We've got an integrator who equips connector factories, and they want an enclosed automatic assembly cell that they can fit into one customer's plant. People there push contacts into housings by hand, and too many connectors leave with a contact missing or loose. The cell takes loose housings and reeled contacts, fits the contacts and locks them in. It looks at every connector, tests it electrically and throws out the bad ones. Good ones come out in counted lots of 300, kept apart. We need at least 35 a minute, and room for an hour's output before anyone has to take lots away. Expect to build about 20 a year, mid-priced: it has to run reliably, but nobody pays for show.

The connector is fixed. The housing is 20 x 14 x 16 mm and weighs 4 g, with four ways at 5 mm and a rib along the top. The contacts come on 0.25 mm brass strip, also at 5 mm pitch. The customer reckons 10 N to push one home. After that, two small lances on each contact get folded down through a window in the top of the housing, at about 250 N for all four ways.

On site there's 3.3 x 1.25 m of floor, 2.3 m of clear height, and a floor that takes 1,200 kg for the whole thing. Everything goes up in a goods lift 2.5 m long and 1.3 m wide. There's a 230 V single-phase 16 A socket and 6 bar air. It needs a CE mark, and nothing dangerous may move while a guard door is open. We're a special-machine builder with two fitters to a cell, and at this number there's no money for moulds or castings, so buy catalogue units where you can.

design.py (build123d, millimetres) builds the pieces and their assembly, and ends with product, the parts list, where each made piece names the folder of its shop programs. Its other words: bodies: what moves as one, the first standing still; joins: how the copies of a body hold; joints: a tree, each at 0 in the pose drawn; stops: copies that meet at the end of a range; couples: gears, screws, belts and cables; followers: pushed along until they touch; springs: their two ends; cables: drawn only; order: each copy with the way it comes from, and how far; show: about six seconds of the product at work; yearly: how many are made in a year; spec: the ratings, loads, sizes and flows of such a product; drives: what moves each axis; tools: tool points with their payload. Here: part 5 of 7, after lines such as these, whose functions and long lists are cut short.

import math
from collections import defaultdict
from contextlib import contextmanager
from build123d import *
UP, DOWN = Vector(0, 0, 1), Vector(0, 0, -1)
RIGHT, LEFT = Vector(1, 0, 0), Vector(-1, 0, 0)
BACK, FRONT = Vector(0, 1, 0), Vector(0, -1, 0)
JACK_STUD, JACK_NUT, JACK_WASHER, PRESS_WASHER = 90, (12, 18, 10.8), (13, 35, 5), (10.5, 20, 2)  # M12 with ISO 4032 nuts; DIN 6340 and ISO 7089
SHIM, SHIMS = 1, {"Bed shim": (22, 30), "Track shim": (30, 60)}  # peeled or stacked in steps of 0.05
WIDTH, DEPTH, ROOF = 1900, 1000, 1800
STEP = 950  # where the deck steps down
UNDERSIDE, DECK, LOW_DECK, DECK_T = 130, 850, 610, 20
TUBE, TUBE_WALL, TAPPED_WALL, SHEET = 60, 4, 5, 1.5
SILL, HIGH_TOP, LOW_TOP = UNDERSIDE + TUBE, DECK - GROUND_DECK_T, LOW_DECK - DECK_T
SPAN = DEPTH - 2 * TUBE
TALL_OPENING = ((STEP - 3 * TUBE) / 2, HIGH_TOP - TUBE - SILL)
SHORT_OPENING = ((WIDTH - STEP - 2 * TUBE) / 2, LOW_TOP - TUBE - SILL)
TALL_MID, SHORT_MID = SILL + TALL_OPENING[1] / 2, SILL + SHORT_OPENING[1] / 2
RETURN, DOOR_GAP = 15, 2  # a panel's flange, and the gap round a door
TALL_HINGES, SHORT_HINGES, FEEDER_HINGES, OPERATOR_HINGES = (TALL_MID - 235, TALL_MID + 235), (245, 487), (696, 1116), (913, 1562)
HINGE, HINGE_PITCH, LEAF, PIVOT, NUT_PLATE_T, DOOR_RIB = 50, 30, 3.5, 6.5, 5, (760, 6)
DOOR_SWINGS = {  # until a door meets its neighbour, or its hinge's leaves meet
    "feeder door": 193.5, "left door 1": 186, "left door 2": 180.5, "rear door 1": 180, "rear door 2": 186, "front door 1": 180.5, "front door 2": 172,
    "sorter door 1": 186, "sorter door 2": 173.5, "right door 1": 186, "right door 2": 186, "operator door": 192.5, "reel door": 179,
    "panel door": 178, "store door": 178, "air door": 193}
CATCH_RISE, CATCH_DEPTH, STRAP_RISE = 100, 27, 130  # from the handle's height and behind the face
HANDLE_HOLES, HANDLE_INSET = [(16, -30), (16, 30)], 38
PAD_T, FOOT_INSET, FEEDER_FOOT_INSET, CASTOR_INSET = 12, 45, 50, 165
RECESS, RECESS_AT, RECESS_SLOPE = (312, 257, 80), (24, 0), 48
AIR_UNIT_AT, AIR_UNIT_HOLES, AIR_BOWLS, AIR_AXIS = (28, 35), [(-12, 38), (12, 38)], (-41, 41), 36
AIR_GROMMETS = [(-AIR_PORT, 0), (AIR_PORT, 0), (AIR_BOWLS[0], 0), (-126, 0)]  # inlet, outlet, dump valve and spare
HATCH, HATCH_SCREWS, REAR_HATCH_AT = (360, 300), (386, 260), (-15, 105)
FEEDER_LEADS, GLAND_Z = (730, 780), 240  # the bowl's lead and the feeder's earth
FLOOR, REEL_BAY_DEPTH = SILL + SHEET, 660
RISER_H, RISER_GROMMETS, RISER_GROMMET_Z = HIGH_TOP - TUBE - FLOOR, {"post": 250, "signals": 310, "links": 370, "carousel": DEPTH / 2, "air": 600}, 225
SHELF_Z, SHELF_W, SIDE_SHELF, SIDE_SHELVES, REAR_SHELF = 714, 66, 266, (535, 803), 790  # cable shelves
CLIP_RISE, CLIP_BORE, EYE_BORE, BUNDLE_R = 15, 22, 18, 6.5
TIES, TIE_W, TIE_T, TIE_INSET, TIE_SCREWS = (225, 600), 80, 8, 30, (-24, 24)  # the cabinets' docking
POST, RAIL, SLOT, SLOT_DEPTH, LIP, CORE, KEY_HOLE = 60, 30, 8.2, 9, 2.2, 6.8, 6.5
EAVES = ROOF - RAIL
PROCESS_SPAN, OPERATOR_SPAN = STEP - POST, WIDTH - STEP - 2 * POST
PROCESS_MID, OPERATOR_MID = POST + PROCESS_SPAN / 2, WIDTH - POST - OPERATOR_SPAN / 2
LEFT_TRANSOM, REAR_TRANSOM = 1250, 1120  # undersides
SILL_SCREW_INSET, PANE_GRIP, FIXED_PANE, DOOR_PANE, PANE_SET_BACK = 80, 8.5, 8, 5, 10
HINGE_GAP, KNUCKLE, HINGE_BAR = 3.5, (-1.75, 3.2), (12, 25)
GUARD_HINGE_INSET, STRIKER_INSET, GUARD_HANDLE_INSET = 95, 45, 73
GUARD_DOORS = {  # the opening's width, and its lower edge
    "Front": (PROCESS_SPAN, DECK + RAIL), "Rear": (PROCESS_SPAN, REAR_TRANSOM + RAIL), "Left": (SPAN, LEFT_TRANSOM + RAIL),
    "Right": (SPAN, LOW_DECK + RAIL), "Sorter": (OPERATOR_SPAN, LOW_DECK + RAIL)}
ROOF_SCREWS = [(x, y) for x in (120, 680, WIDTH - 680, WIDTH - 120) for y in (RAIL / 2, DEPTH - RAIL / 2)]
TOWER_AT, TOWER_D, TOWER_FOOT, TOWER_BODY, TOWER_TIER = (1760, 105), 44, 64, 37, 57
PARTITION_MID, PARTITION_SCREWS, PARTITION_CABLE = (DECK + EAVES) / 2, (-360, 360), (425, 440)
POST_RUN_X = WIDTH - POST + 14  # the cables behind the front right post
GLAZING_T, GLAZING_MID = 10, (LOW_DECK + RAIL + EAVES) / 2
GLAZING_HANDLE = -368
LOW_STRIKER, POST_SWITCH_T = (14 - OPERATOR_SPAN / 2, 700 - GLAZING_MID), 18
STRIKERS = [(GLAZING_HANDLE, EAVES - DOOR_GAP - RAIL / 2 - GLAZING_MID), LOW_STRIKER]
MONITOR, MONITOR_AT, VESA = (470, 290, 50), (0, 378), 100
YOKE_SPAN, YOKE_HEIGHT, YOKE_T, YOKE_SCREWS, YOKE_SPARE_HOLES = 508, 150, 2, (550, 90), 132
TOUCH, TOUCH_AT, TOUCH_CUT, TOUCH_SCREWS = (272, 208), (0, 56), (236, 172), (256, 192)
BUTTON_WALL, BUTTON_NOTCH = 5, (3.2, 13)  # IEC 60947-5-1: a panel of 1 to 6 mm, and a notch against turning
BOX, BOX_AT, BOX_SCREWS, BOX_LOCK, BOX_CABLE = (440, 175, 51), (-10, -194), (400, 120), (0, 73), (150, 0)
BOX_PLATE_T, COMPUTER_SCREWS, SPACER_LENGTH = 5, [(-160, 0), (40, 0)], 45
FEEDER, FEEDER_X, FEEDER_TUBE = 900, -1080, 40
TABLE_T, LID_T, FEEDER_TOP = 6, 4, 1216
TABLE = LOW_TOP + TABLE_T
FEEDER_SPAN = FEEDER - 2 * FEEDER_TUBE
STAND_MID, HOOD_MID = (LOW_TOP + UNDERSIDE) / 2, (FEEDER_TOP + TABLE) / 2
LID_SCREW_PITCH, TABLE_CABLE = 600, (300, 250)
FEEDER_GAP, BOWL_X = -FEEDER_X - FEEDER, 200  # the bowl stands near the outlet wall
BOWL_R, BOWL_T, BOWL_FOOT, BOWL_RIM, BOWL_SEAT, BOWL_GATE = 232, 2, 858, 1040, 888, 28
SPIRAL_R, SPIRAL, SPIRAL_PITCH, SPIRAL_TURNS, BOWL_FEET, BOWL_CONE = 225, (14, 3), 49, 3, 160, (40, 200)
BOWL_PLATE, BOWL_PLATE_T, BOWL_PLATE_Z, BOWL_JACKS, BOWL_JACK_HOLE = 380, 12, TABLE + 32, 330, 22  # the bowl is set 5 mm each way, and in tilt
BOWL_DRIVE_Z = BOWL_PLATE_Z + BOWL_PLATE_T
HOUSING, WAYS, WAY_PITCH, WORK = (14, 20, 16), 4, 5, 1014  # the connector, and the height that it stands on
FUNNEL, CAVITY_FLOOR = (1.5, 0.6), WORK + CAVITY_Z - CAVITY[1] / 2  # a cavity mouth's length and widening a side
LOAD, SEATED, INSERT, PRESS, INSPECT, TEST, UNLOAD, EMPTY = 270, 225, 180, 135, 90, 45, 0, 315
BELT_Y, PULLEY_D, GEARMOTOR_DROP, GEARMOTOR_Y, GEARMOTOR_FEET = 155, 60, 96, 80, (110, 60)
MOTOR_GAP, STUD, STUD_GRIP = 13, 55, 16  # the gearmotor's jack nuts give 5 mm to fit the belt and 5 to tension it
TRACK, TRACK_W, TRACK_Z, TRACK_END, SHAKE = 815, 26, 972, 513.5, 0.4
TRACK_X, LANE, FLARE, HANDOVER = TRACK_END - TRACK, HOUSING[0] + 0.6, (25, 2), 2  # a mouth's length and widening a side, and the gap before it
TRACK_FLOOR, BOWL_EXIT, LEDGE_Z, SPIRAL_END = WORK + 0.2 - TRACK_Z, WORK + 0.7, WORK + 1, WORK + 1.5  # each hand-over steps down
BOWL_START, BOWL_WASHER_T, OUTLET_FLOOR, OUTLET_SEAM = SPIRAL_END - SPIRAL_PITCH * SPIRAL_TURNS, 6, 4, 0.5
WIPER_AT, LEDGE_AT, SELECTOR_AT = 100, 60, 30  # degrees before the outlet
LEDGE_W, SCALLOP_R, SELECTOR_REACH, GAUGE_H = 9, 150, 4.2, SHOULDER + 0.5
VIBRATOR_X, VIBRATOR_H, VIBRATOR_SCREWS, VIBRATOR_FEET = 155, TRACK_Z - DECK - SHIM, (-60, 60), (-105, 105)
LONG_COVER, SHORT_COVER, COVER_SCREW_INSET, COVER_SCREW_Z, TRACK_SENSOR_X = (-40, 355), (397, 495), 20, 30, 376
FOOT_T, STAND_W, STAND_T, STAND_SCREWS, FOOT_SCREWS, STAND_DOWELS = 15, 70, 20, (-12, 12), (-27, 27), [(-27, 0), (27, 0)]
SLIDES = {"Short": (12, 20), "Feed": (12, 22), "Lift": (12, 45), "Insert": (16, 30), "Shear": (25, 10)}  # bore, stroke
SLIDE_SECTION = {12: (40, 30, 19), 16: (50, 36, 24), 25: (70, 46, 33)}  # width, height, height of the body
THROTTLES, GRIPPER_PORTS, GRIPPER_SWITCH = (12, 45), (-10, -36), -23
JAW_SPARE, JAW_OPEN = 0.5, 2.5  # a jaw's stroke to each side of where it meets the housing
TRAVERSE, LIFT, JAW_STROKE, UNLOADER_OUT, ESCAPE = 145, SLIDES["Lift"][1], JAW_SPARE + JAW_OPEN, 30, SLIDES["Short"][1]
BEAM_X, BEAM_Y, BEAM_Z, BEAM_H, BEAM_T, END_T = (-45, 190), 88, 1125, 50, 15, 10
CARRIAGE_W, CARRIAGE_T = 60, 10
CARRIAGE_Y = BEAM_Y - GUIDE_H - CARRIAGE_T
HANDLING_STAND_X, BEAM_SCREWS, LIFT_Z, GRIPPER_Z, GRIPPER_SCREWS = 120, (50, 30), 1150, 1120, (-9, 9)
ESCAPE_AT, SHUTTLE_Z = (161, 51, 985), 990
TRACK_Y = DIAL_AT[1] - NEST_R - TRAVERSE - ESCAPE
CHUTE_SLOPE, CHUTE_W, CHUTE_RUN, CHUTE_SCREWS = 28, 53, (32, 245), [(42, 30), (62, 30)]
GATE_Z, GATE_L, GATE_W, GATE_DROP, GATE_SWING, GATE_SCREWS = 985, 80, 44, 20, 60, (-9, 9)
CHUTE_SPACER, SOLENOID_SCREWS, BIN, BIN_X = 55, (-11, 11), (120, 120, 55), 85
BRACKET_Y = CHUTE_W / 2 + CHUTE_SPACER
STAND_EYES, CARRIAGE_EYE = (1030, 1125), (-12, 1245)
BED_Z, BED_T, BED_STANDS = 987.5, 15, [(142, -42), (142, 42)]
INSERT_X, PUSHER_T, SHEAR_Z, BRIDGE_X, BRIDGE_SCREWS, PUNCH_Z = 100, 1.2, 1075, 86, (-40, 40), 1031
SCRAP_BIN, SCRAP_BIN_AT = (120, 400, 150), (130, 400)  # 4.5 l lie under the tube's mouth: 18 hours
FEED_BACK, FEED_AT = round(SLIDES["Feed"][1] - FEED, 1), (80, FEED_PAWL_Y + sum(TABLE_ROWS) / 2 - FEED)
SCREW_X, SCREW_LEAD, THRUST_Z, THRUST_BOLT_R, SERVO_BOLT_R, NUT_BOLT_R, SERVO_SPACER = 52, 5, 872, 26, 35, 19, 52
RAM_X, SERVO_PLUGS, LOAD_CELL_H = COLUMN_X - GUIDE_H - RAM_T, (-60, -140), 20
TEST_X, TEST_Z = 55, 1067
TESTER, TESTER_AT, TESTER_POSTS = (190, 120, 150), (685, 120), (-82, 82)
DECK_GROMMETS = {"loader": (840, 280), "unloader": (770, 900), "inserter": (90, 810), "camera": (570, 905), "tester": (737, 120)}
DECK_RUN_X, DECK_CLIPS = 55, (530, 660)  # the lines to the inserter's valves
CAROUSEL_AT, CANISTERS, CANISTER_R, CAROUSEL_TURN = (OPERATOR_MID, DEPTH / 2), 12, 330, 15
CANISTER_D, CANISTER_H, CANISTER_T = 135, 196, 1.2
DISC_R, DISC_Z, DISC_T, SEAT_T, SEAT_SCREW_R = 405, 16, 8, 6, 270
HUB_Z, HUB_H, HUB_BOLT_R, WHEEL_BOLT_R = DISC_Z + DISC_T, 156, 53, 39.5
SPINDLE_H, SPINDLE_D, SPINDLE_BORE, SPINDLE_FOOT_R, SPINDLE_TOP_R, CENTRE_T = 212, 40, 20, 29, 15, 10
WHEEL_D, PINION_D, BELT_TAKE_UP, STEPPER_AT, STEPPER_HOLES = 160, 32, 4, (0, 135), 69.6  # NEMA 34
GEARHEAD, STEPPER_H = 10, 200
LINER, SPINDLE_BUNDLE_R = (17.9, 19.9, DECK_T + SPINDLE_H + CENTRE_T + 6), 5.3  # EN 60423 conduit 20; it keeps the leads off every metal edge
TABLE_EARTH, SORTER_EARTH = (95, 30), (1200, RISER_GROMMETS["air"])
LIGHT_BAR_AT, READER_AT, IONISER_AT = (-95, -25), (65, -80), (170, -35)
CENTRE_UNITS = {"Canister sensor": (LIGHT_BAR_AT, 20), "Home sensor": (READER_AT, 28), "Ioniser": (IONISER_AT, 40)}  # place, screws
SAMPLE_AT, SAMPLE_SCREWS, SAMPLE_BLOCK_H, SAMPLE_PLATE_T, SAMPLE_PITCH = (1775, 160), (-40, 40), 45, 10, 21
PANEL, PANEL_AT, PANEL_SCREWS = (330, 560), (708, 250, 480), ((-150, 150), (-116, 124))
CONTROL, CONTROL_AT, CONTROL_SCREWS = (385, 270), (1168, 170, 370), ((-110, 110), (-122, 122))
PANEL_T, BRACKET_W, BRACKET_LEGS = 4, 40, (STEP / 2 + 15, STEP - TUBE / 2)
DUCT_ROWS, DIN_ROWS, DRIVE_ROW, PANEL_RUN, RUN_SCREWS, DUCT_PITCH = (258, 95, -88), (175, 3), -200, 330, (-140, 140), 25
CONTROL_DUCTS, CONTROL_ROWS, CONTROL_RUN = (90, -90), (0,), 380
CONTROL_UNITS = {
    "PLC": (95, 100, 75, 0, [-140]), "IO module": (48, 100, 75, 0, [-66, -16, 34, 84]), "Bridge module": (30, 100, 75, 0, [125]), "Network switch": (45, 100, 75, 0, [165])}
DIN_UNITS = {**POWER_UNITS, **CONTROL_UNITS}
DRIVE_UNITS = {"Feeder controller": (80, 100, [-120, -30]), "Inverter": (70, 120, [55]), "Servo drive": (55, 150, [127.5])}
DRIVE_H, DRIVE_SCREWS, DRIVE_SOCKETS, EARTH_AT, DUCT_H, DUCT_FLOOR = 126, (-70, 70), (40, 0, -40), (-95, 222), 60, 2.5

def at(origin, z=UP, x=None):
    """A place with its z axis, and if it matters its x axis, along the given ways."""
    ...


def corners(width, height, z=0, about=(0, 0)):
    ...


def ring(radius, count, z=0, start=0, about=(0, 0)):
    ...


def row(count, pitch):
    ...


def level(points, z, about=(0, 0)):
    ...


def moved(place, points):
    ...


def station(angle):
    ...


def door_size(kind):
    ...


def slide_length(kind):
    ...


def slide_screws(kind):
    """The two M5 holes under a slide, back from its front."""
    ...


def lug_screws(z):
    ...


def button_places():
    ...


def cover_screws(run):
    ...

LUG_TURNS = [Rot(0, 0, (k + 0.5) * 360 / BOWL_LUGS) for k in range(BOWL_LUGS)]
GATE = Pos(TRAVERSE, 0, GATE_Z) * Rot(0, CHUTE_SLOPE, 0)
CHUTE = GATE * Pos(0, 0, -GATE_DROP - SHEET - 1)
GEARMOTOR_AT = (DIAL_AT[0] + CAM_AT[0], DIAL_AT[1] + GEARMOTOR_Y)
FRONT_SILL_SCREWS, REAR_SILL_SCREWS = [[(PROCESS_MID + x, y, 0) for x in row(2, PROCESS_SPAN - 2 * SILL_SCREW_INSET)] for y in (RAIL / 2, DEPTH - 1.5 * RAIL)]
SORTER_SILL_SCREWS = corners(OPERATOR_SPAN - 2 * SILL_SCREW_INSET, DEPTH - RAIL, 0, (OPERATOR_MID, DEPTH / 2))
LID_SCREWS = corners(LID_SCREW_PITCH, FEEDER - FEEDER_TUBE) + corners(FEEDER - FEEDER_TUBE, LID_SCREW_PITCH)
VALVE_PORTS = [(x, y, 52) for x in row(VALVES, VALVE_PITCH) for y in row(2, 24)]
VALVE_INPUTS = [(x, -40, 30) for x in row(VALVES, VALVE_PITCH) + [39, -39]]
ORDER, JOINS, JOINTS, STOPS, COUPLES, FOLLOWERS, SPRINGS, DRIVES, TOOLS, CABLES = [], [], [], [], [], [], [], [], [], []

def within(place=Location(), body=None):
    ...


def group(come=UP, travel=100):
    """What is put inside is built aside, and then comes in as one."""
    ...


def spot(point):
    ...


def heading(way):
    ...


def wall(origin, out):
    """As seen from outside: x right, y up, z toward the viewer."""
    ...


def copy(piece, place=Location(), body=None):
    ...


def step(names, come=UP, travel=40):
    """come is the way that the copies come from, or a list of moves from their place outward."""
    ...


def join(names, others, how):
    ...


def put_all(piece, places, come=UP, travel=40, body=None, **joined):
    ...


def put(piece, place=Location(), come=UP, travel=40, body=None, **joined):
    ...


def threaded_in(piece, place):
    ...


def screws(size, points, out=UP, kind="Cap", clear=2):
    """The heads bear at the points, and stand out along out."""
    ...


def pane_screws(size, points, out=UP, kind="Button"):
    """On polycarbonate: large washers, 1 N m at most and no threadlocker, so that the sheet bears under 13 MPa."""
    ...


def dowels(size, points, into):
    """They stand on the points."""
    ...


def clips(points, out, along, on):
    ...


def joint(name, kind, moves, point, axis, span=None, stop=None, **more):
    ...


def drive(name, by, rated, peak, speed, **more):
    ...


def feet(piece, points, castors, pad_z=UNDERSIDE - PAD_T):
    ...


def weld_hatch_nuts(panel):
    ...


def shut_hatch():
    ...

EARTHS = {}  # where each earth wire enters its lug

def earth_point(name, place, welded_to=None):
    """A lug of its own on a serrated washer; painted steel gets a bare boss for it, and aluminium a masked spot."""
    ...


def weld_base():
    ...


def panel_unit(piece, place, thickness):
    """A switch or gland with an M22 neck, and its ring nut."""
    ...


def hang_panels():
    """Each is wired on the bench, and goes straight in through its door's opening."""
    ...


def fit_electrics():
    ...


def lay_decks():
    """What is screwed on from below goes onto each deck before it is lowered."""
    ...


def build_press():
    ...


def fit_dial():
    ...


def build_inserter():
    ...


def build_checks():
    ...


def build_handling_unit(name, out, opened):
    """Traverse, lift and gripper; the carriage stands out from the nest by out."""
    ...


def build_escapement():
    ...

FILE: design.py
def build_carousel():
    table_top, belt_z = SPINDLE_H + CENTRE_T, HUB_Z + HUB_H + 11
    with within(Pos(*CAROUSEL_AT, LOW_DECK)):
        def bearing(z):
            inner, outer = step([copy("Hub inner ring", Pos(0, 0, z), "frame"), copy("Hub outer ring", Pos(0, 0, z))], UP, SPINDLE_H)
            join(inner, "Spindle-1", "press")
            join(outer, "Hub-1", "press")

        with within(body="carousel"):
            put("Carousel disc", Pos(0, 0, DISC_Z), travel=SPINDLE_H)
            bearing(HUB_Z + 2)
            put("Hub", Pos(0, 0, HUB_Z), travel=SPINDLE_H)
            bearing(HUB_Z + HUB_H - 17)
            screws("M6x16", ring(HUB_BOLT_R, 6, HUB_Z + 8))
            put("Carousel wheel", Pos(0, 0, belt_z))
            screws("M5x25", ring(WHEEL_BOLT_R, 4, belt_z + 5.5))
            put("Seat ring", Pos(0, 0, HUB_Z))
            screws("M5x16", ring(SEAT_SCREW_R, 6, HUB_Z + SEAT_T))
            screws("M8x10", level([READER_AT], HUB_Z))  # the home sensor's target, 2 mm under it
        put("Spindle sleeve", Pos(0, 0, HUB_Z + HUB_H - 2))
        belt = threaded_in("Carousel belt", at((0, 0, belt_z), UP, BACK))
        with group(UP, 200):
            put("Centre table", Pos(0, 0, SPINDLE_H))
            earth_point("centre table", Pos(*TABLE_EARTH, table_top) * Rot(0, 0, 90))
            flange = Pos(*STEPPER_AT, table_top)
            *stepper, output = step([copy("Stepper", flange), copy("Stepper rotor", flange, "stepper"), copy("Gearhead shaft", flange, "gearhead")], travel=50)
            screws("M6x30", corners(STEPPER_HOLES, STEPPER_HOLES, table_top + 10, STEPPER_AT))
            put_all("Nut M6", [at(p, DOWN) for p in corners(STEPPER_HOLES, STEPPER_HOLES, SPINDLE_H, STEPPER_AT)], DOWN)
            pinion = put("Stepper pulley", Pos(*STEPPER_AT, belt_z), DOWN, body="gearhead", clamp=output)
            for piece, (place, radius) in CENTRE_UNITS.items():
                put(piece, Pos(*place, table_top), travel=190)
                screws("M4x16", ring(radius, 2, SPINDLE_H, 90, place), DOWN)
        screws("M5x20", ring(SPINDLE_TOP_R, 4, table_top))
        put("Spindle liner", Pos(0, 0, (table_top - DECK_T - LINER[2]) / 2), travel=LINER[2], glue="Spindle-1")
        joint("carousel", "hinge", "carousel", (0, 0, HUB_Z), UP)
        joint("gearhead", "hinge", "gearhead", (*STEPPER_AT, table_top), UP)
        joint("stepper", "hinge", "stepper", (*STEPPER_AT, table_top + STEPPER_H / 2), UP)
    COUPLES.append({"follows": "gearhead", "drive": "carousel", "between": [pinion, "Carousel wheel-1"], "belt": belt})
    COUPLES.append({"follows": "stepper", "drive": "gearhead", "ratio": GEARHEAD, "between": [stepper[1], output], "unit": True})
    # Through 50:1 the table's 2.4 to 4.2 kg m2 are 7 to 12 times the rotor's inertia; the driver limits the torque to spare the belt
    drive("carousel", stepper, 15, 20, 40, brake=True)
    with within(Pos(*SAMPLE_AT, LOW_DECK)):
        put("Sample block")
        plate = put("Sample plate", Pos(0, 0, SAMPLE_BLOCK_H))
        screws("M5x60", [(x, 0, SAMPLE_BLOCK_H + SAMPLE_PLATE_T - 5.5) for x in SAMPLE_SCREWS])
        for x in row(3, SAMPLE_PITCH):
            with within(Pos(x, 0, SAMPLE_BLOCK_H + SAMPLE_PLATE_T - 4) * Rot(0, 0, 90)):
                contacts = [Pos(-HOUSING[0] / 2, y, CAVITY_FLOOR - WORK) for y in row(WAYS, WAY_PITCH)]
                join(step([copy("Master housing"), *[copy("Master contact", place) for place in contacts]])[0], plate, "rests")


SLOT_NUTS = {}  # the step at which nuts slide into each set of slots


def slot_nut(slots, place, piece="Double slot nut"):
    SLOT_NUTS[slots].append(copy(piece, place))


def end_screws(length):
    screws("M8x20", [(0, 0, -LIP)], DOWN, "Button")
    screws("M8x20", [(0, 0, length + LIP)], UP, "Button")


def slide_in_rail(piece, start, way, length, come, travel, slots=None):
    """A rail whose end screws slide along the slots of its neighbours; start is on its underside."""
    with group(come, travel), within(at(Vector(start) + UP * RAIL / 2, way, UP.cross(way))):
        put(piece)
        if slots:
            SLOT_NUTS[slots] = step([], UP, length)
        end_screws(length)


def erect_guard():
    edges, ends = (RAIL / 2, DEPTH - RAIL / 2), (RAIL / 2, WIDTH - RAIL / 2)
    with group(UP, 750):
        tops = [at((POST, y, EAVES + RAIL / 2), RIGHT) for y in edges]
        put_all("Top rail", tops)
        slide_in_rail("Roof rail", (STEP + RAIL / 2, RAIL, EAVES), BACK, DEPTH - 2 * RAIL, LEFT, STEP)
        for y, turn in ((POST / 2, 0), (DEPTH - POST / 2, 180)):
            with group(LEFT, STEP), within(Pos(STEP + POST / 2, y) * Rot(0, 0, turn)):
                put("Middle post", Pos(0, 0, LOW_DECK))
                screws("M8x20", [(RAIL / 2, -RAIL / 2, EAVES + LIP)], UP, "Button")
        SLOT_NUTS.update({"top left": step([], LEFT, 650), "top right": step([], RIGHT, 800)})
        for top in tops:
            with within(top):
                end_screws(WIDTH - 2 * POST)
        near, far = POST / 2, DEPTH - POST / 2
        put_all("Left post", [Pos(near, near, DECK), Pos(near, far, DECK) * Rot(0, 0, 270)], DOWN)
        put_all("Right post", [Pos(WIDTH - near, y, LOW_DECK) * Rot(0, 0, turn) for y, turn in ((near, 90), (far, 180))], DOWN)
        SLOT_NUTS["posts"] = step([], DOWN, 1100)
        for x, slots in zip(ends, ("left", "right")):
            slide_in_rail("Side rail", (x, POST, EAVES), BACK, SPAN, UP, 40, slots)
        slide_in_rail("Side rail", (ends[0], POST, LEFT_TRANSOM), BACK, SPAN, DOWN, 440, "transom")
        slide_in_rail("Rear rail", (POST, edges[1], REAR_TRANSOM), RIGHT, PROCESS_SPAN, DOWN, 550)
        put("Track pane", wall((ends[0], DEPTH / 2, DECK + RAIL - SLOT_DEPTH), LEFT), DOWN, 420)
        put("Rear infill", wall((PROCESS_MID, edges[1], DECK + RAIL - SLOT_DEPTH), BACK), DOWN, 520)
        for x, z in zip(ends, (DECK, LOW_DECK)):
            slide_in_rail("Side rail", (x, POST, z), BACK, SPAN, DOWN, 40)
        for y, piece, slots in zip(edges, ("Front sill", "Rear rail"), (None, "rear sill")):
            slide_in_rail(piece, (POST, y, DECK), RIGHT, PROCESS_SPAN, DOWN, 280, slots)
            slide_in_rail("Sorter sill", (STEP + POST, y, LOW_DECK), RIGHT, OPERATOR_SPAN, DOWN, 40)
    for points, deck in ((FRONT_SILL_SCREWS, DECK), (SORTER_SILL_SCREWS, LOW_DECK)):
        screws("M5x35", level(points, deck + RAIL - SLOT_DEPTH), clear=600)
    for x, y, _ in REAR_SILL_SCREWS:
        with within(Pos(x, y + RAIL / 2, DECK)):
            put("Angle bracket")
            slot_nut("rear sill", at((0, 0, RAIL / 2), FRONT), "Slot nut")
            screws("M5x10", [(0, -RAIL / 2, 3)], kind="Button")
            screws("M5x10", [(0, -3, RAIL / 2)], FRONT, "Button", 20)
    with within(wall((STEP, DEPTH / 2, PARTITION_MID), LEFT)):
        partition = put("Partition", come=DOWN, travel=70)
        put_all("Small grommet", [Pos(side * PARTITION_CABLE[0], PARTITION_CABLE[1]) for side in (-1, 1)], press=partition)
    for y, out in ((POST, BACK), (DEPTH - POST, FRONT)):
        points = [Vector(STEP + RAIL / 2, y, PARTITION_MID + z) for z in PARTITION_SCREWS]
        screws("M5x8", [p + out * SHEET for p in points], out, "Button")
        for p in points:
            slot_nut("posts", at(p, out, UP), "Slot nut")
    with within(station(UNLOAD)):
        put("Reject bin", at((BIN_X, 0, DECK), DOWN), FRONT, 140, rests="Process deck-1")
        with group(FRONT):
            put("Chute bracket", Pos(0, 0, GATE_Z))
            seat = at((TRAVERSE, BRACKET_Y, GATE_Z), FRONT)
            solenoid = step([copy("Gate solenoid", seat), copy("Gate solenoid rotor", seat * Rot(0, 0, -CHUTE_SLOPE), "gate")], FRONT)
            screws("M4x25", [(TRAVERSE, BEAM_Y + BEAM_T - 4.5, GATE_Z + z) for z in SOLENOID_SCREWS], BACK)
            put_all("Chute spacer", [CHUTE * at((x, BRACKET_Y, z), FRONT) for x, z in CHUTE_SCREWS], FRONT)
        screws("M5x30", [(ESCAPE_AT[0] - x, BEAM_Y + BEAM_T + STAND_T, ESCAPE_AT[2]) for x in slide_screws("Short")], BACK)
        with within(CHUTE):
            put("Chute", come=[FRONT * 15, RIGHT * 170])
            screws("M5x8", [(x, CHUTE_W / 2 - SHEET, z) for x, z in CHUTE_SCREWS], FRONT, "Button")
        with within(GATE, "gate"):
            put("Reject gate", come=LEFT)
            screws("M4x6", [(x, GATE_W / 2 - SHEET, 0) for x in GATE_SCREWS], FRONT, "Button")
        joint("gate", "hinge", "gate", (TRAVERSE, BRACKET_Y - 20, GATE_Z), FRONT, (0, GATE_SWING))
    drive("gate", solenoid, 0.1, 0.15, 600)


def set_out_canisters():
    for place in ring(CANISTER_R, CANISTERS, LOW_DECK + HUB_Z, CAROUSEL_TURN, CAROUSEL_AT):
        under_chute = place[0] < STEP + CANISTER_H
        with within(Pos(*place) * Rot(0, 0, 90), "carousel"), group([UP * 12, FRONT * 90] if under_chute else UP):
            bottom = put("Canister bottom", rests="Carousel disc-1")
            put("Canister", Pos(0, 0, CANISTER_T), weld=bottom)


def lay_roof():
    with within(Pos(0, 0, ROOF + SHEET)):
        with group():
            roof, inset = put("Roof"), POST + CLIP_RISE
            clips([(x, y, -SHEET) for x in (250, 720) for y in (inset, DEPTH - inset)] + [(x, DEPTH - inset, -SHEET) for x in (1200, 1650)], DOWN, RIGHT, roof)
            clips([(x, y, -SHEET) for x in (inset, WIDTH - inset) for y in (330, 780)], DOWN, BACK, roof)
            with within(Pos(*TOWER_AT)):
                tiers = [copy(f"{colour} tier", Pos(0, 0, TOWER_FOOT + TOWER_BODY + k * TOWER_TIER)) for k, colour in enumerate(("Green", "Amber", "Red"))]
                step([copy("Tower foot"), copy("Tower body", Pos(0, 0, TOWER_FOOT)), *tiers])
                put("Ring nut M22", at((0, 0, -SHEET), DOWN), DOWN)
        screws("M5x8", level(ROOF_SCREWS, 0), kind="Button")
    for x, y in ROOF_SCREWS:
        slot_nut("top left" if x < STEP else "top right", Pos(x, y, ROOF), "Slot nut")


def door_joint(door, pivot, shut):
    joint(door, "hinge", door, pivot, BACK, (0, DOOR_SWINGS[door]), [shut], holds_by="hand")  # shut, a magnet holds it


def door_switch(slots, x, y):
    with within(Pos(x, y, -RAIL)):
        slot_nut(slots, at((0, 0, 0), DOWN))
        switch = put("Door switch", come=DOWN)
        screws("M5x25", [(s, 0, -18) for s in row(2, HINGE_PITCH)], DOWN)
    return switch


def hang_guard_doors(kind, x, y, out, slots, sides=(-1, 1)):
    """Two framed doors on concealed hinges, with their safety switches; a side is 1 for hinges at the right."""
    width, height = door_size(kind)
    top, half = height / 2 + DOOR_GAP + RAIL / 2, GUARD_DOORS[kind][0] / 2
    with within(wall((x, y, EAVES - DOOR_GAP - height / 2), out)):
        if sides[1] > 0:
            shifts, switches = (0, 0), [door_switch(slots, 0, top)] * 2
        else:
            put("Hinge bar", at((-HINGE_BAR[0] / 2, 0, -RAIL - HINGE_BAR[1] / 2), BACK), DOWN)
            for rail, y in ((slots, top), ("transom", -top)):
                slot_nut(rail, at((-HINGE_BAR[0] / 2, y, -RAIL), DOWN), "Slot nut")
                with within(at((-HINGE_BAR[0] / 2, y, -RAIL - HINGE_BAR[1]), DOWN)):
                    put("Thick washer", travel=20)
                    screws("M5x35", [(0, 0, 2)], clear=20)
            shifts = (0, half)
            switches = [door_switch(slots, shift - 2 * STRIKER_INSET, top) for shift in shifts]
        rail = {PROCESS_SPAN: "Process", SPAN: "Side", OPERATOR_SPAN: "Sorter"}[GUARD_DOORS[kind][0]] + " door rail"
        stile = "Long stile" if kind in ("Right", "Sorter") else f"{kind} stile"
        for hand, side, shift, switch in zip((1, 2), sides, shifts, switches):
            door = f"{kind.lower()} door {hand}"
            with within(Pos(shift, 0) * Rot(0, 0, 90 - 90 * side) * Pos(half - HINGE_GAP - width / 2, 0)):
                keys = [Rot(0, 0, 90 * k) * Pos(*[-v / 2 for v in ((height, width) if k % 2 else (width, height))]) for k in range(4)]
                hinges = [Pos(width / 2 + HINGE_GAP, s) for s in row(2, height - 2 * GUARD_HINGE_INSET)]

                def keyed_stile(turn, lower, upper):
                    member = put(stile, Rot(0, 0, turn) * Pos(0, -width / 2))
                    return [put("Corner key", keys[k], way, crimp=member) for k, way in ((lower, FRONT), (upper, BACK))]

                with within(body=door), group(UP, 60):
                    first = keyed_stile(90, 1, 2)
                    rails = put_all(rail, [Rot(0, 0, turn) * Pos(0, -height / 2) for turn in (0, 180)], LEFT)
                    put(f"{kind} pane", Pos(0, 0, -PANE_SET_BACK), LEFT, width)
                    with group(LEFT, 40):
                        second = keyed_stile(270, 0, 3)
                    for member, *pair in zip(rails, first, second):
                        join(pair, member, "crimp")
                    with within(Pos(GUARD_HANDLE_INSET - width / 2, 0, -PANE_SET_BACK)):
                        put("Handle")
                        pane_screws("M4x16", level(HANDLE_HOLES, -DOOR_PANE), DOWN)
                    with within(at((STRIKER_INSET - width / 2, side * (height - RAIL) / 2, -RAIL), DOWN)):
                        striker = put("Striker")
                        screws("M4x10", [(0, 0, 3)], kind="Countersunk")
                    for hinge in hinges:
                        with within(hinge):
                            step([copy("Concealed leaf", body="frame"), copy("Concealed flap")], RIGHT)
                            screws("M5x8", [(-HINGE_GAP - RAIL / 2, s, -RAIL - 1.5) for s in row(2, HINGE_PITCH)], DOWN, "Button")
                for hinge in hinges:
                    with within(hinge * at((0, 0, -1.5 * RAIL), LEFT)):
                        if not shift:
                            slot_nut("posts", Location())
                        screws("M5x8", [(s, 0, 1.5) for s in row(2, HINGE_PITCH)], kind="Button", clear=40)
                door_joint(door, (width / 2 + HINGE_GAP + KNUCKLE[0], 0, KNUCKLE[1]), (striker, switch))


def fit_hinges(seam, heights, thickness, backing="Nut plate", **joined):
    for y in heights:
        with within(Pos(seam - HINGE_PITCH / 2, y)):
            put(backing, Pos(0, 0, -thickness), DOWN, **joined)
            step([copy("Hinge leaf", Pos(HINGE_PITCH / 2, 0), "frame"), copy("Hinge flap", Pos(HINGE_PITCH / 2, 0))])
            screws("M5x10" if thickness == SHEET else "M5x20", [(0, s, LEAF) for s in row(2, HINGE_PITCH)], kind="Countersunk")


def hang(door, seam, heights, shut):
    screws("M5x10", [(seam + HINGE_PITCH / 2, y + s, LEAF) for y in heights for s in row(2, HINGE_PITCH)], kind="Countersunk")
    door_joint(door, (seam, 0, PIVOT), shut)


def fit_air_unit(door):
    put("Air recess", Pos(*RECESS_AT, -SHEET), DOWN, weld=door)
    with within(Pos(*AIR_UNIT_AT, -RECESS[2])):
        filter_x, oiler_x = AIR_BOWLS
        put_all("Weld nut M5", [at(p, DOWN) for p in level(AIR_UNIT_HOLES, -SHEET)], DOWN, weld="Air recess-1")
        put_all("Small grommet", [Pos(*p) for p in AIR_GROMMETS], press="Air recess-1")
        step([copy("Air unit"), copy("Filter bowl", at((filter_x, -28, AIR_AXIS), BACK)), copy("Oiler bowl", at((oiler_x, -28, AIR_AXIS), BACK)),
              copy("Regulator ring", at((filter_x, 30, AIR_AXIS), BACK)), copy("Oiler ring", at((oiler_x, 18, AIR_AXIS), BACK)),
              copy("Gauge dial", Pos(-14, 5, AIR_AXIS + 38) * Rot(0, 0, 90))], travel=90)
        screws("M5x16", level(AIR_UNIT_HOLES, 8), kind="Button", clear=70)


def hang_steel_door(door, piece, middle, out, side, width, hinges, handle=True, locked=False):
    """side is 1 for hinges at the right, -1 for hinges at the left."""
    heights = [side * (z - middle[2]) for z in hinges]
    with within(wall(middle, out) * Rot(0, 0, 90 - 90 * side)):
        with within(at((-width / 2, side * CATCH_RISE, -CATCH_DEPTH), RIGHT)):
            catch = put("Magnet catch" if handle else "Push latch")
            screws("M5x12", [(s, 0, 6) for s in row(2, HINGE_PITCH)])
        lock = at((-width / 2, -CATCH_RISE, -CATCH_DEPTH), RIGHT)
        if locked:
            with within(lock):
                put("Door lock")
                screws("M5x12", [(s, 0, 6) for s in row(2, HINGE_PITCH)])
        with within(body=door), group():
            leaf = put(piece)
            if locked:
                put("Lock tongue", lock, DOWN, weld=leaf)
            if piece == "Tall door":
                earth_point(door, at((width / 2 - 25, STRAP_RISE, -SHEET), DOWN, RIGHT), leaf)
            if piece == "Air door":
                fit_air_unit(leaf)
            if handle:
                put("Handle", Pos(HANDLE_INSET - width / 2, 0))
                screws("M4x10", level(HANDLE_HOLES, -SHEET, (HANDLE_INSET - width / 2, 0)), DOWN, "Button")
                fit_hinges(width / 2, heights, SHEET)
            else:
                fit_hinges(width / 2, heights, SHEET, "Door rib", weld=leaf)
        hang(door, width / 2, heights, (leaf, catch))


def hang_operator_door():
    door, top, heights = "operator door", EAVES - GLAZING_MID, [z - GLAZING_MID for z in OPERATOR_HINGES]
    with within(OPERATOR_FACE):
        switch = door_switch("top right", GLAZING_HANDLE + 35, top + RAIL / 2)
        with within(at((-OPERATOR_SPAN / 2, LOW_STRIKER[1], -1.5 * RAIL), RIGHT)):
            slot_nut("posts", Location())
            put("Post switch")
            screws("M5x25", [(s, 0, POST_SWITCH_T) for s in row(2, HINGE_PITCH)])
        with within(body=door), group():
            put("Operator door")
            with within(Pos(GLAZING_HANDLE, 0)):
                put("Handle")
                pane_screws("M4x20", level(HANDLE_HOLES, -GLAZING_T), DOWN)
            striker, _ = put_all("Long striker", [at(p, DOWN) for p in level(STRIKERS, -GLAZING_T)], DOWN)
            pane_screws("M4x20", level(STRIKERS, 0))
            with within(Pos(*MONITOR_AT, -GLAZING_T)):
                with group(DOWN):
                    put("Monitor yoke")
                    step([copy("Monitor", Pos(0, 0, -1)), copy("Monitor screen", Pos(0, 0, -4))], travel=60)
                    screws("M4x10", corners(VESA, VESA, -MONITOR[2] - 1 - YOKE_T), DOWN, "Button")
                pane_screws("M5x20", corners(*YOKE_SCREWS, GLAZING_T))
                put_all("Nut M5", [at(p, DOWN) for p in corners(*YOKE_SCREWS, -YOKE_T)], DOWN)
            with within(Pos(*TOUCH_AT)):
                step([copy("Touch panel"), copy("Touch screen", Pos(0, 0, 7))], travel=45)
                pane_screws("M4x16", corners(*TOUCH_SCREWS, -GLAZING_T), DOWN)
            for piece, place in zip(("Reset button", "Start button", "Halt button", "Stop button"), button_places()):
                panel_unit(piece, place, BUTTON_WALL)
            with within(Pos(*BOX_AT)):
                put("Box plate")
                pane_screws("M5x16", corners(*BOX_SCREWS, -GLAZING_T), DOWN, "Cap")
                put("Vision computer", Pos(0, 0, BOX_PLATE_T))
                screws("M4x8", level(COMPUTER_SCREWS, BOX_PLATE_T + 4), kind="Button")
                put("Box spacer", Pos(*BOX_LOCK, BOX_PLATE_T))
                face = BOX_PLATE_T + SPACER_LENGTH + SHEET
                put("Box cover", Pos(0, 0, face), travel=55)
                screws("M5x8", level([BOX_LOCK], face), kind="Button")
            fit_hinges(OPERATOR_SPAN / 2, heights, GLAZING_T)
        for y in heights:
            slot_nut("posts", at(((OPERATOR_SPAN + HINGE_PITCH) / 2, y, 0), UP, BACK))
        hang(door, OPERATOR_SPAN / 2, heights, (striker, switch))
    clips([(POST_RUN_X, POST, z) for z in (690, 1000, 1300, 1600)], BACK, UP, "Right post-1")
    clips([(STEP + 1.5 * RAIL, POST, z) for z in (850, 1250, 1650)], BACK, UP, "Middle post-1")


def fit_track():
    with within(Pos(VIBRATOR_X, TRACK_Y, DECK + SHIM)):
        put_all("Track shim", [Pos(x, 0, -SHIM) for x in VIBRATOR_FEET])
        pair = step([copy("Vibrator"), copy("Vibrator top", body="track")])
        screws("M8x30", [(x, 0, 15) for x in VIBRATOR_FEET])
    with within(Pos(0, TRACK_Y, TRACK_Z), "track"):
        track = put("Track", Pos(TRACK_X, 0), LEFT, 540)
        screws("M6x45", [(VIBRATOR_X + x, 0, TRACK_FLOOR - 6.5) for x in VIBRATOR_SCREWS])
        queue = [TRACK_END - 11 - k * (HOUSING[1] + 0.5) for k in range(8)] + [LONG_COVER[0] - 12 - k * (HOUSING[1] + 0.5) for k in range(4)]
        put_all("Connector", [Pos(x, 0, TRACK_FLOOR) * Rot(0, 0, 90) for x in queue], travel=10, rests=track)
        for piece, run, come in (("Track cover", LONG_COVER, LEFT), ("End cover", SHORT_COVER, FRONT)):
            put(piece, Pos(run[0], 0), come)
            screws("M4x10", [(x, -TRACK_W / 2 - SHEET, COVER_SCREW_Z) for x in cover_screws(run)], FRONT, "Button")
        with within(Pos(TRACK_SENSOR_X, TRACK_W / 2, COVER_SCREW_Z)):
            put("Track sensor", come=BACK)
            screws("M4x20", [(x, 12, 0) for x in row(2, 12)], BACK)
    joint("track", "slide", "track", (VIBRATOR_X, TRACK_Y, TRACK_Z - 20), RIGHT, (-SHAKE, SHAKE), (pair, pair))
    drive("track", pair, 60, 90, 125)  # 50 Hz, near resonance


def fit_bowl():
    before_exit = lambda angle, z: Pos(0, 0, z) * Rot(0, 0, -90 - angle)
    jacks, nut, washer = lambda z: [Pos(*p) for p in corners(BOWL_JACKS, BOWL_JACKS, z)], JACK_NUT[2], JACK_WASHER[2]
    put_all("Jack stud", jacks(LOW_TOP - 16))
    put_all("Nut M12", jacks(LOW_TOP - nut), DOWN)
    for piece, z in (("Nut M12", TABLE), ("Nut M12", BOWL_PLATE_Z - washer - nut), ("Jack washer", BOWL_PLATE_Z - washer)):
        put_all(piece, jacks(z), travel=70)
    with group([UP * 40, LEFT * 40, UP * 560]):
        put("Bowl plate", Pos(0, 0, BOWL_PLATE_Z))
        pair = step([copy("Bowl drive", Pos(0, 0, BOWL_DRIVE_Z)), copy("Bowl drive top", Pos(0, 0, BOWL_DRIVE_Z), "bowl")])
        screws("M10x25", ring(BOWL_FEET, 3, BOWL_PLATE_Z), DOWN)
    for piece, z in (("Jack washer", BOWL_DRIVE_Z), ("Nut M12", BOWL_DRIVE_Z + washer)):
        put_all(piece, jacks(z))
    with within(body="bowl"):
        with group([UP * 40, LEFT * 40, UP * 330]):
            rim = put("Bowl wall", before_exit(0, BOWL_FOOT))
            put("Bowl spiral", before_exit(LEDGE_AT, BOWL_START - SPIRAL[1] / 2), travel=180, weld=rim)
            with group(DOWN, 60):
                rim_floor = put("Bowl ring", before_exit(LEDGE_AT, BOWL_START), weld=rim)
                put("Bowl floor", at((0, 0, BOWL_SEAT), DOWN), weld=rim_floor)
            under_wiper = SPIRAL_END - SPIRAL_PITCH * (WIPER_AT - LEDGE_AT - 16) / 360
            put("Bowl wiper", before_exit(WIPER_AT, under_wiper + HOUSING[2] + 1), weld=rim)
            put("Bowl ledge", before_exit(0, LEDGE_Z), weld=rim)
            put("Bowl selector", before_exit(SELECTOR_AT, LEDGE_Z + GAUGE_H), weld=rim)
            put("Bowl outlet", Pos(OUTLET_SEAM, -SPIRAL_R, BOWL_EXIT), weld=rim)
            put_all("Bowl lug", [turn * Pos(0, 0, BOWL_FOOT) for turn in LUG_TURNS], DOWN, weld=rim)
        put_all("Cap screw M8x20", [Pos(*p) for p in lug_screws(BOWL_FOOT)], [UP * 220, LEFT * FEEDER])
        put("Bowl washer", Pos(0, 0, BOWL_SEAT + BOWL_T))
        screws("M16x35", [(0, 0, BOWL_SEAT + BOWL_T + BOWL_WASHER_T)])
    swing = round(math.degrees(SHAKE / SPIRAL_R), 2)
    joint("bowl", "hinge", "bowl", (0, 0, TABLE + 220), UP, (-swing, swing))
    drive("bowl", pair, 40, 60, 30)  # 50 Hz, near resonance


def build_feeder():
    half, edge = FEEDER_TUBE / 2, (FEEDER - FEEDER_TUBE) / 2
    turns = [Rot(0, 0, 90 * k) for k in range(4)]  # front, right, rear and left, each with the corner at its left end
    with within(Pos(FEEDER_X + FEEDER / 2, FEEDER / 2)), group(LEFT, 150):
        def storey(posts, foot, top, head):
            return [[put(piece, turn * at((-FEEDER_SPAN / 2, -edge, z), RIGHT), weld=[posts[k], posts[(k + 1) % 4]]) for k, turn in enumerate(turns)]
                    for piece, z in (("Feeder tube", foot + half), (head, top - half))]

        def panel(piece, k, middle, posts):
            with within(turns[k]):
                put(piece, wall((0, -FEEDER / 2, middle), FRONT), FRONT, weld=[posts[k], posts[(k + 1) % 4]])

        legs = put_all("Stand leg", [turn * Pos(-edge, -edge, UNDERSIDE) for turn in turns])
        sills, heads = storey(legs, UNDERSIDE, LOW_TOP, "Feeder tube")
        pads = [turn * Pos(FEEDER / 2, FEEDER_FOOT_INSET - FEEDER / 2) * Rot(0, 0, 180) for turn in turns]
        for pad, sill in zip(pads, sills):
            put("Feeder pad", pad * Pos(0, 0, UNDERSIDE), DOWN, weld=sill)
        for k, piece in enumerate(("Stand panel", "Cable panel", "Hatch panel")):
            panel(piece, k, STAND_MID, legs)
        table = put("Feeder table", Pos(0, 0, TABLE), weld=heads)
        posts = [put(piece, Pos(*moved(turn, [(-edge, -edge, TABLE)])[0]) * Rot(0, 0, -90), weld=table)
                 for piece, turn in zip(("Hood catch post", "Hood post", "Hood post", "Hood hinge post"), turns)]
        storey(posts, TABLE, FEEDER_TOP, "Lid tube")
        for k, piece in enumerate(("Hood panel", "Outlet panel", "Hood panel")):
            panel(piece, k, HOOD_MID, posts)
        panel("Stand panel", 3, STAND_MID, legs)
        hatch = wall((0, FEEDER / 2, STAND_MID), BACK)
        with within(hatch):
            weld_hatch_nuts("Hatch panel-1")
        earth_point("feeder", Pos(TABLE_CABLE[0] - 90, TABLE_CABLE[1], TABLE) * Rot(0, 0, -90), table)
        put_all("Dock pad", [Pos(FEEDER / 2, y - FEEDER / 2, UNDERSIDE) for y in TIES], DOWN, weld=sills[1])
        for pad in pads:
            with within(pad):
                feet("Damped foot", [(FEEDER_FOOT_INSET, 0)], [(CASTOR_INSET, 0, 300)])
        put("Grommet", Pos(*TABLE_CABLE, TABLE), press=table)
        with within(wall((FEEDER / 2, 0, STAND_MID), RIGHT)):
            for y in FEEDER_LEADS:
                panel_unit("Mains gland", (y - FEEDER / 2, GLAND_Z - STAND_MID), SHEET)
        with within(Pos(BOWL_X, 0)):
            fit_bowl()
        hang_steel_door("feeder door", "Feeder door", (-FEEDER / 2, 0, HOOD_MID), LEFT, -1, FEEDER_SPAN, FEEDER_HINGES, handle=False)
        with within(hatch):
            shut_hatch()
        put("Feeder lid", Pos(0, 0, FEEDER_TOP + LID_T))
        screws("M4x10", level(LID_SCREWS, FEEDER_TOP + LID_T), kind="Countersunk")


def dock_feeder():
    ends = row(2, FEEDER_GAP - 2 * TIE_INSET)
    for y in TIES:
        with within(Pos(-FEEDER_GAP / 2, y, UNDERSIDE)):
            dowels("6x20", [(x, 0, -PAD_T) for x in ends], put("Tie plate"))
            screws("M8x20", [(x, s, TIE_T) for x in ends for s in TIE_SCREWS])


def set_out_glassware():
    with within(Pos(0, 0, FEEDER_TOP + LID_T)):
        with within(Pos(-940, 600)):
            join(step([copy("Still stand"), copy("Still jar"), copy("Still clamp", Pos(0, 0, 146))])[0], "Feeder lid-1", "rests")
        with within(Pos(-695, 600)):
            join(step([copy("Tall beaker"), copy("Liquid", Pos(0, 0, 5))])[0], "Feeder lid-1", "rests")
        for piece, x, y in (("Glass cylinder", -805, 600), ("Steel dish", -520, 360), ("Small beaker", -437, 120), ("Vial", -530, 200)):
            put(piece, Pos(x, y), rests="Feeder lid-1")


LEFT_PANEL, REAR_PANEL = wall((0, DEPTH / 2, TALL_MID), LEFT), wall((STEP / 2, DEPTH, TALL_MID), BACK)
LOW_REAR_PANEL = wall(((STEP + WIDTH - TUBE) / 2, DEPTH, SHORT_MID), BACK)
PANEL_FACE, CONTROL_FACE = [wall((x, y - PANEL_T, z), FRONT) for x, y, z in (PANEL_AT, CONTROL_AT)]

OPERATOR_FACE = wall((OPERATOR_MID, 0, GLAZING_MID), FRONT)
AIR_DOOR_AT = (WIDTH - TUBE - SHORT_OPENING[0] / 2, 0, SHORT_MID)
LIFT_SLIDE, ESCAPE_SLIDE = at((0, CARRIAGE_Y, LIFT_Z), FRONT, DOWN), at(ESCAPE_AT, FRONT, RIGHT)
FEED_SLIDE, INSERT_SLIDE = at((*FEED_AT, BED_Z), UP, BACK), at((INSERT_X, 0, BED_Z), UP, LEFT)
SHEAR_SLIDE, TEST_SLIDE = at((BRIDGE_X, 0, SHEAR_Z), LEFT, DOWN), at((TEST_X, 0, TEST_Z), LEFT, DOWN)

weld_base()
fit_electrics()
lay_decks()
build_press()
fit_dial()
build_inserter()
build_checks()
with within(station(LOAD)):
    build_handling_unit("loader", 0, JAW_SPARE)
    build_escapement()
with within(station(UNLOAD)):
    build_handling_unit("unloader", UNLOADER_OUT, JAW_STROKE)
build_carousel()
erect_guard()
set_out_canisters()
fit_track()
build_feeder()
dock_feeder()
hang_guard_doors("Left", 0, DEPTH / 2, LEFT, "left", (-1, -1))
hang_guard_doors("Rear", PROCESS_MID, DEPTH, BACK, "top left")
hang_guard_doors("Front", PROCESS_MID, 0, FRONT, "top left")
hang_guard_doors("Sorter", OPERATOR_MID, DEPTH, BACK, "top right")
hang_guard_doors("Right", WIDTH, DEPTH / 2, RIGHT, "right")
hang_operator_door()
lay_roof()
with within(REAR_PANEL * Pos(*REAR_HATCH_AT)):
    shut_hatch()
hang_panels()
put("Scrap bin", Pos(*SCRAP_BIN_AT, FLOOR), FRONT, 620, rests="Base floor-1")
hang_steel_door("reel door", "Tall door", (TUBE + TALL_OPENING[0] / 2, 0, TALL_MID), FRONT, -1, TALL_OPENING[0], TALL_HINGES)
hang_steel_door("panel door", "Tall door", (STEP - TUBE - TALL_OPENING[0] / 2, 0, TALL_MID), FRONT, 1, TALL_OPENING[0], TALL_HINGES, locked=True)
hang_steel_door("store door", "Short door", (STEP + SHORT_OPENING[0] / 2, 0, SHORT_MID), FRONT, 1, SHORT_OPENING[0], SHORT_HINGES)
hang_steel_door("air door", "Air door", AIR_DOOR_AT, FRONT, 1, SHORT_OPENING[0], SHORT_HINGES)
set_out_glassware()


# ---------------------------------------------------------------- Cables and air lines

SHEATH, AIR_LINE, EARTH_WIRE = "#b8babf rubber", "#d5e2ee plastic", "#9bbf2a plastic"
LOOM, LOW_LOOM, LOOP = SHELF_Z + 5, FLOOR + CLIP_RISE, 1270  # heights of the runs on the shelves and on the floor, and of the carriages' loops
PAST_PANEL, REAR_RUN = STEP - 10, DEPTH - TUBE - SHELF_W / 2
taken = defaultdict(int)


def next_free(*what):
    taken[what] += 1
    return taken[what] - 1


def bends(run):
    """A run's two ends and the corners at which it really turns."""
    points = [Vector(run[0])]
    for corner, after in zip(map(Vector, run[1:]), map(Vector, run[2:])):
        a, b = corner - points[-1], after - corner
        if min(a.length, b.length) > 1 and a.get_angle(b) > 0.5:
            points.append(corner)
    return points + [Vector(run[-1])]


def cable(d, *runs, finish=SHEATH):
    """A run is a list of corners on the frame, or (body, corners). From one run to the next the cable hangs in a free loop."""
    through = []
    for body, run in [r if isinstance(r, tuple) else ("frame", r) for r in runs]:
        points = bends(run)
        legs = [b - a for a, b in zip(points, points[1:])]
        room = [leg.length / (1 if k in (0, len(legs) - 1) else 2) - 0.5 for k, leg in enumerate(legs)]
        ways = [leg.normalized() for leg in legs]
        marks = [(points[0], ways[0])]
        for k, (corner, a, b) in enumerate(zip(points[1:], ways, ways[1:])):
            turn = math.radians(a.get_angle(b))
            tangent = min(5 * d * math.tan(turn / 2), *room[k:k + 2])
            crown = corner + (b - a).normalized() * tangent * math.tan(turn / 4)
            marks += [(corner - a * tangent, a), (crown, (a + b).normalized()), (corner + b * tangent, b)]
        through += [[body, spot(point), heading(way)] for point, way in marks + [(points[-1], ways[-1])]]
    CABLES.append({"d": d, "finish": finish, "through": through})


def duct_of(name, k=0, side=-1):
    """The duct above (side 1) or below the k-th unit of a name."""
    ducts = CONTROL_DUCTS if name in CONTROL_UNITS else DUCT_ROWS
    return ducts[DIN_UNITS[name][3] + (side < 0)] if name in DIN_UNITS else ducts[-1]


def face_of(name):
    return CONTROL_FACE if name in CONTROL_UNITS else PANEL_FACE


def into_duct(lane, name, k=0, side=-1):
    """From a unit's next free terminal or socket into a lane of its duct."""
    n, duct = next_free(name, k, side), duct_of(name, k, side) + (0, 7, -7, 13, -13)[lane // 7]
    if name in DIN_UNITS:
        width, height, depth, rail, places = DIN_UNITS[name]
        rails = CONTROL_ROWS if name in CONTROL_UNITS else DIN_ROWS
        x, y, z, arch = places[k] + row(width // 15, 15)[n], rails[rail] + side * 0.39 * height, 0.7 * depth, max(30, DUCT_H + 25 - 0.7 * depth)
    else:
        _, depth, places = DRIVE_UNITS[name]
        x, y, z, arch = places[k] + (-6, 6)[n % 2], DRIVE_ROW + DRIVE_SOCKETS[n // 2], depth + 8, 30 + 8 * (n // 2)
    return [(x, y, z), (x, y, z + arch), (x, duct, z + arch), (x, duct, 9 + 7.5 * (lane % 7))]


def panel_wire(d, a, b):
    lane = next_free(duct_of(*a))
    out, back = into_duct(lane, *a), into_duct(lane, *b)
    round_the_end = [] if duct_of(*a) == duct_of(*b) else [(-PANEL_RUN / 2 - 25, *run[-1][1:]) for run in (out, back)]
    cable(d, moved(face_of(a[0]), out + round_the_end + back[::-1]))


def beside_panel(source):
    """Out of the duct's right end, to one of five lanes."""
    points, (width, _) = into_duct(next_free(duct_of(*source)), *source), CONTROL if source[0] in CONTROL_UNITS else PANEL
    return moved(face_of(source[0]), points + [(width / 2 + 10 + 7.5 * (next_free("riser", width) % 5), *points[-1][1:])])


def onward(points, run):
    """Up or down, and then back or forward, to where the run begins."""
    (x, y, _), (_, to_y, to_z) = points[-1], run[0]
    return points + [(x, y, to_z), (x, to_y, to_z)] + run


def through_riser(bundle, u, v):
    """From a grommet in the riser panel down to the low bay's floor."""
    return [(STEP + 40, RISER_GROMMETS[bundle] + v, RISER_GROMMET_Z + u), (STEP + 100, RISER_GROMMETS[bundle] + v, LOW_LOOM + u)]


def from_panel(source, run):
    """The control panel's leads join a run in the low bay beside that panel, or go through the riser panel to one in the tall bay."""
    points = beside_panel(source)
    if source[0] not in CONTROL_UNITS:
        return onward(points, run)
    if run[0][0] > STEP:
        return onward(points, [p for p in run if p[0] > CONTROL_AT[0]])
    u, v = strand("signals", 8)
    grommet, floor = through_riser("signals", u, v)
    return onward(onward(points, [floor, grommet, (STEP - 28 + u, *grommet[1:])]), run)


def panel_link(power, control):
    grommet, floor = through_riser("links", *strand("links", 4))
    cable(3, onward(beside_panel(power), [grommet]) + onward(beside_panel(control), [floor])[::-1])


def strand(bundle, count):
    """The next free place in a bundle's section."""
    return ring(SPINDLE_BUNDLE_R if bundle == "carousel" else BUNDLE_R, count)[next_free("bundle", bundle)][:2]


def up_through(grommet, top):
    """From the shelves through the deck. The tester's lines pass over the panel; the inserter's go round the reel's bay, and forward in clips on the deck."""
    x, y, _ = ring(10, 7, about=DECK_GROMMETS[grommet])[next_free(grommet)]
    z = LOOM + 8 * (next_free("loom") % 5)
    if grommet == "tester":
        behind, over = PANEL_AT[1] + 80 + y - TESTER_AT[1], HIGH_TOP - 35
        return [(x, behind, z), (x, behind, over), (x, y, over), (x, y, top)]
    if grommet != "inserter":
        return [(x, y, z), (x, y, top)]
    u, v = strand(grommet, 4)
    side, low, rear = DECK_RUN_X + u, DECK + CLIP_RISE + v, REAR_RUN + 2 * u
    return [(x + 70, rear, z), (x, y, z), (x, y, low + 40), (side, DECK_CLIPS[1] + 30, low), (side, DECK_CLIPS[0] - 40, low), (side, DECK_CLIPS[0] - 80, top), (side, 355 + v, top)]


def into_low_bay(bundle, count, x, top):
    """Through the riser panel, along the floor in clips, and up at x."""
    u, v = strand(bundle, count)
    return through_riser(bundle, u, v) + [(x - u, RISER_GROMMETS[bundle] + v, z) for z in (LOW_LOOM + u, top)]


def to_feeder(k, top):
    """Along the floor in clips, through a cord grip in each cabinet with a slack loop between, and up through the table."""
    y, side, table = FEEDER_LEADS[k], row(2, 9)[k], (FEEDER_X + FEEDER / 2 + TABLE_CABLE[0], FEEDER / 2 + TABLE_CABLE[1])
    across = [(60, y, GLAND_Z), (-45, y, GLAND_Z), (-FEEDER_GAP / 2, y, GLAND_Z - 45), (45 - FEEDER_GAP, y, GLAND_Z), (-50 - FEEDER_GAP, y, GLAND_Z)]
    return [(150, sum(FEEDER_LEADS) / 2 + side, LOW_LOOM), *across, *[(table[0], table[1] - 10 * (1 - k), z) for z in (GLAND_Z, top)]]


def over_and_into(socket, top):
    return [(*socket[:2], top), socket]


def lug(name, run):
    """The last straight into an earth lug."""
    return moved(EARTHS[name], [(0, run), (0, 0)])


def toward(start, centre, radius):
    """The point where a level line from start meets a round case."""
    centre = Vector(*centre, start[2])
    return tuple(centre + (Vector(start) - centre).normalized() * radius)


def on_valves(name, point):
    return moved(VALVE_PLACES[name], [point])[0]


def valve_ports(name):
    """The next valve's two ports, and an input for its cylinder's reed switches."""
    k = next_free("valve", name)
    return [on_valves(name, p) for p in VALVE_PORTS[2 * k:2 * k + 2] + [VALVE_INPUTS[k]]]


def slide_ports(kind, place):
    """For the two throttles and the reed switches: a point in front of each, and the port."""
    width, _, height = SLIDE_SECTION[SLIDES[kind][0]]
    ports = ((THROTTLES[0], 12, 32), (THROTTLES[1], 12, 44), (sum(THROTTLES) / 2, 4, 38))
    return [moved(place, [(x - slide_length(kind), -width / 2 - y, height / 2) for y in (far, near)]) for x, near, far in ports]


def pipe(name, ports, via=()):
    for k, (start, end) in enumerate(zip(valve_ports(name), ports)):
        d, finish, z = *((4, AIR_LINE) if k < 2 else (3, SHEATH)), end[0][2]
        cable(d, [start, *level([start], z), *level(via, z, (0, 5 * k)), *end], finish=finish)


def pipe_up_the_stand(name, place, ports, out=0, body=None):
    """Through the stand's two eyes; lines to a moving body go on in one wrapped loop to the carriage's eye."""
    for k, (start, end) in enumerate(zip(valve_ports(name), ports)):
        (d, finish), (u, v) = (4, AIR_LINE) if k < 2 else (3, SHEATH), strand(name, 9)
        heights = (STAND_EYES[0] - 25, LOOP - 70 if body else end[0][2])
        rise = [start, (*start[:2], start[2] + 30), *moved(place, [(HANDLING_STAND_X + u, BEAM_Y + BEAM_T + STAND_T + CLIP_RISE + v, z) for z in heights])]
        if not body:
            cable(d, rise + end, finish=finish)
            continue
        x, y, z = out + CARRIAGE_EYE[0] + u, CARRIAGE_Y + CARRIAGE_T + CLIP_RISE + v, CARRIAGE_EYE[1] - 26 - u
        eye = moved(place, [(x, y, LOOP), (x, y, z), (out - 75, y, z)])
        if body.endswith("traverse"):
            cable(d, rise, (body, eye + end), finish=finish)
        else:
            cable(d, rise, (f"{name} traverse", eye + moved(place, [(out - 75, 15, z)])), (body, [(*end[0][:2], GRIPPER_Z + 10), *end]), finish=finish)


def wire_drives():
    x, y = GEARMOTOR_AT[0] + 100, GEARMOTOR_AT[1] - 115
    cable(7, from_panel(("Inverter",), [(x, y, HIGH_TOP - MOTOR_GAP - GEARMOTOR_DROP)]))
    for d, z in zip((7, 5), SERVO_PLUGS):
        plug = moved(station(PRESS), [(SCREW_X - x, 0, DECK - SERVO_SPACER + z + 12) for x in (80, 41)])
        cable(d, from_panel(("Servo drive",), [(450 + d, REAR_RUN + 3 * d, LOOM), (450 + d, 830, LOOM)] + plug))
    x, y, z = VIBRATOR_X + 20, TRACK_Y + 24, DECK + 70
    rise = up_through("inserter", z)
    cable(6, from_panel(("Feeder controller", 1), rise + [(rise[-1][0], y + 45, z), (x, y + 45, z), (x, y, z)]))
    rise = to_feeder(0, BOWL_DRIVE_Z + 70)
    cable(7, from_panel(("Feeder controller", 0), rise + [toward(rise[-1], (FEEDER_X + FEEDER / 2 + BOWL_X, FEEDER / 2), 200)]))
    units = ((6.5, ("Stepper driver", 0, 1), STEPPER_AT, 43, 130), (4, ("IO module", 3), LIGHT_BAR_AT, 12, 40), (5, ("Stepper driver", 0, 1), STEPPER_AT, 42, 175),
             (4, ("IO module", 3), READER_AT, 41, 34), (4, ("IO module", 3), IONISER_AT, 57, 40))
    table = LOW_DECK + SPINDLE_H + CENTRE_T
    rise = into_low_bay("carousel", len(units) + 1, CAROUSEL_AT[0], table + 32)
    cable(3.5, from_panel(("Terminal strip", 0, 1), rise + lug("centre table", 15)), finish=EARTH_WIRE)
    for d, source, place, radius, height in units:
        rise = into_low_bay("carousel", len(units) + 1, CAROUSEL_AT[0], table + height)
        cable(d, from_panel(source, rise + [toward(rise[-1], level([place], 0, CAROUSEL_AT)[0][:2], radius)]))
    x, y, z = moved(station(UNLOAD), [(TRAVERSE, BRACKET_Y - 14, GATE_Z - 18)])[0]
    low = DECK + 25
    cable(4, from_panel(("IO module", 0), up_through("unloader", low) + [(x + 45, 900, low), (x + 45, y, low), (x, y, low), (x, y, z)]))
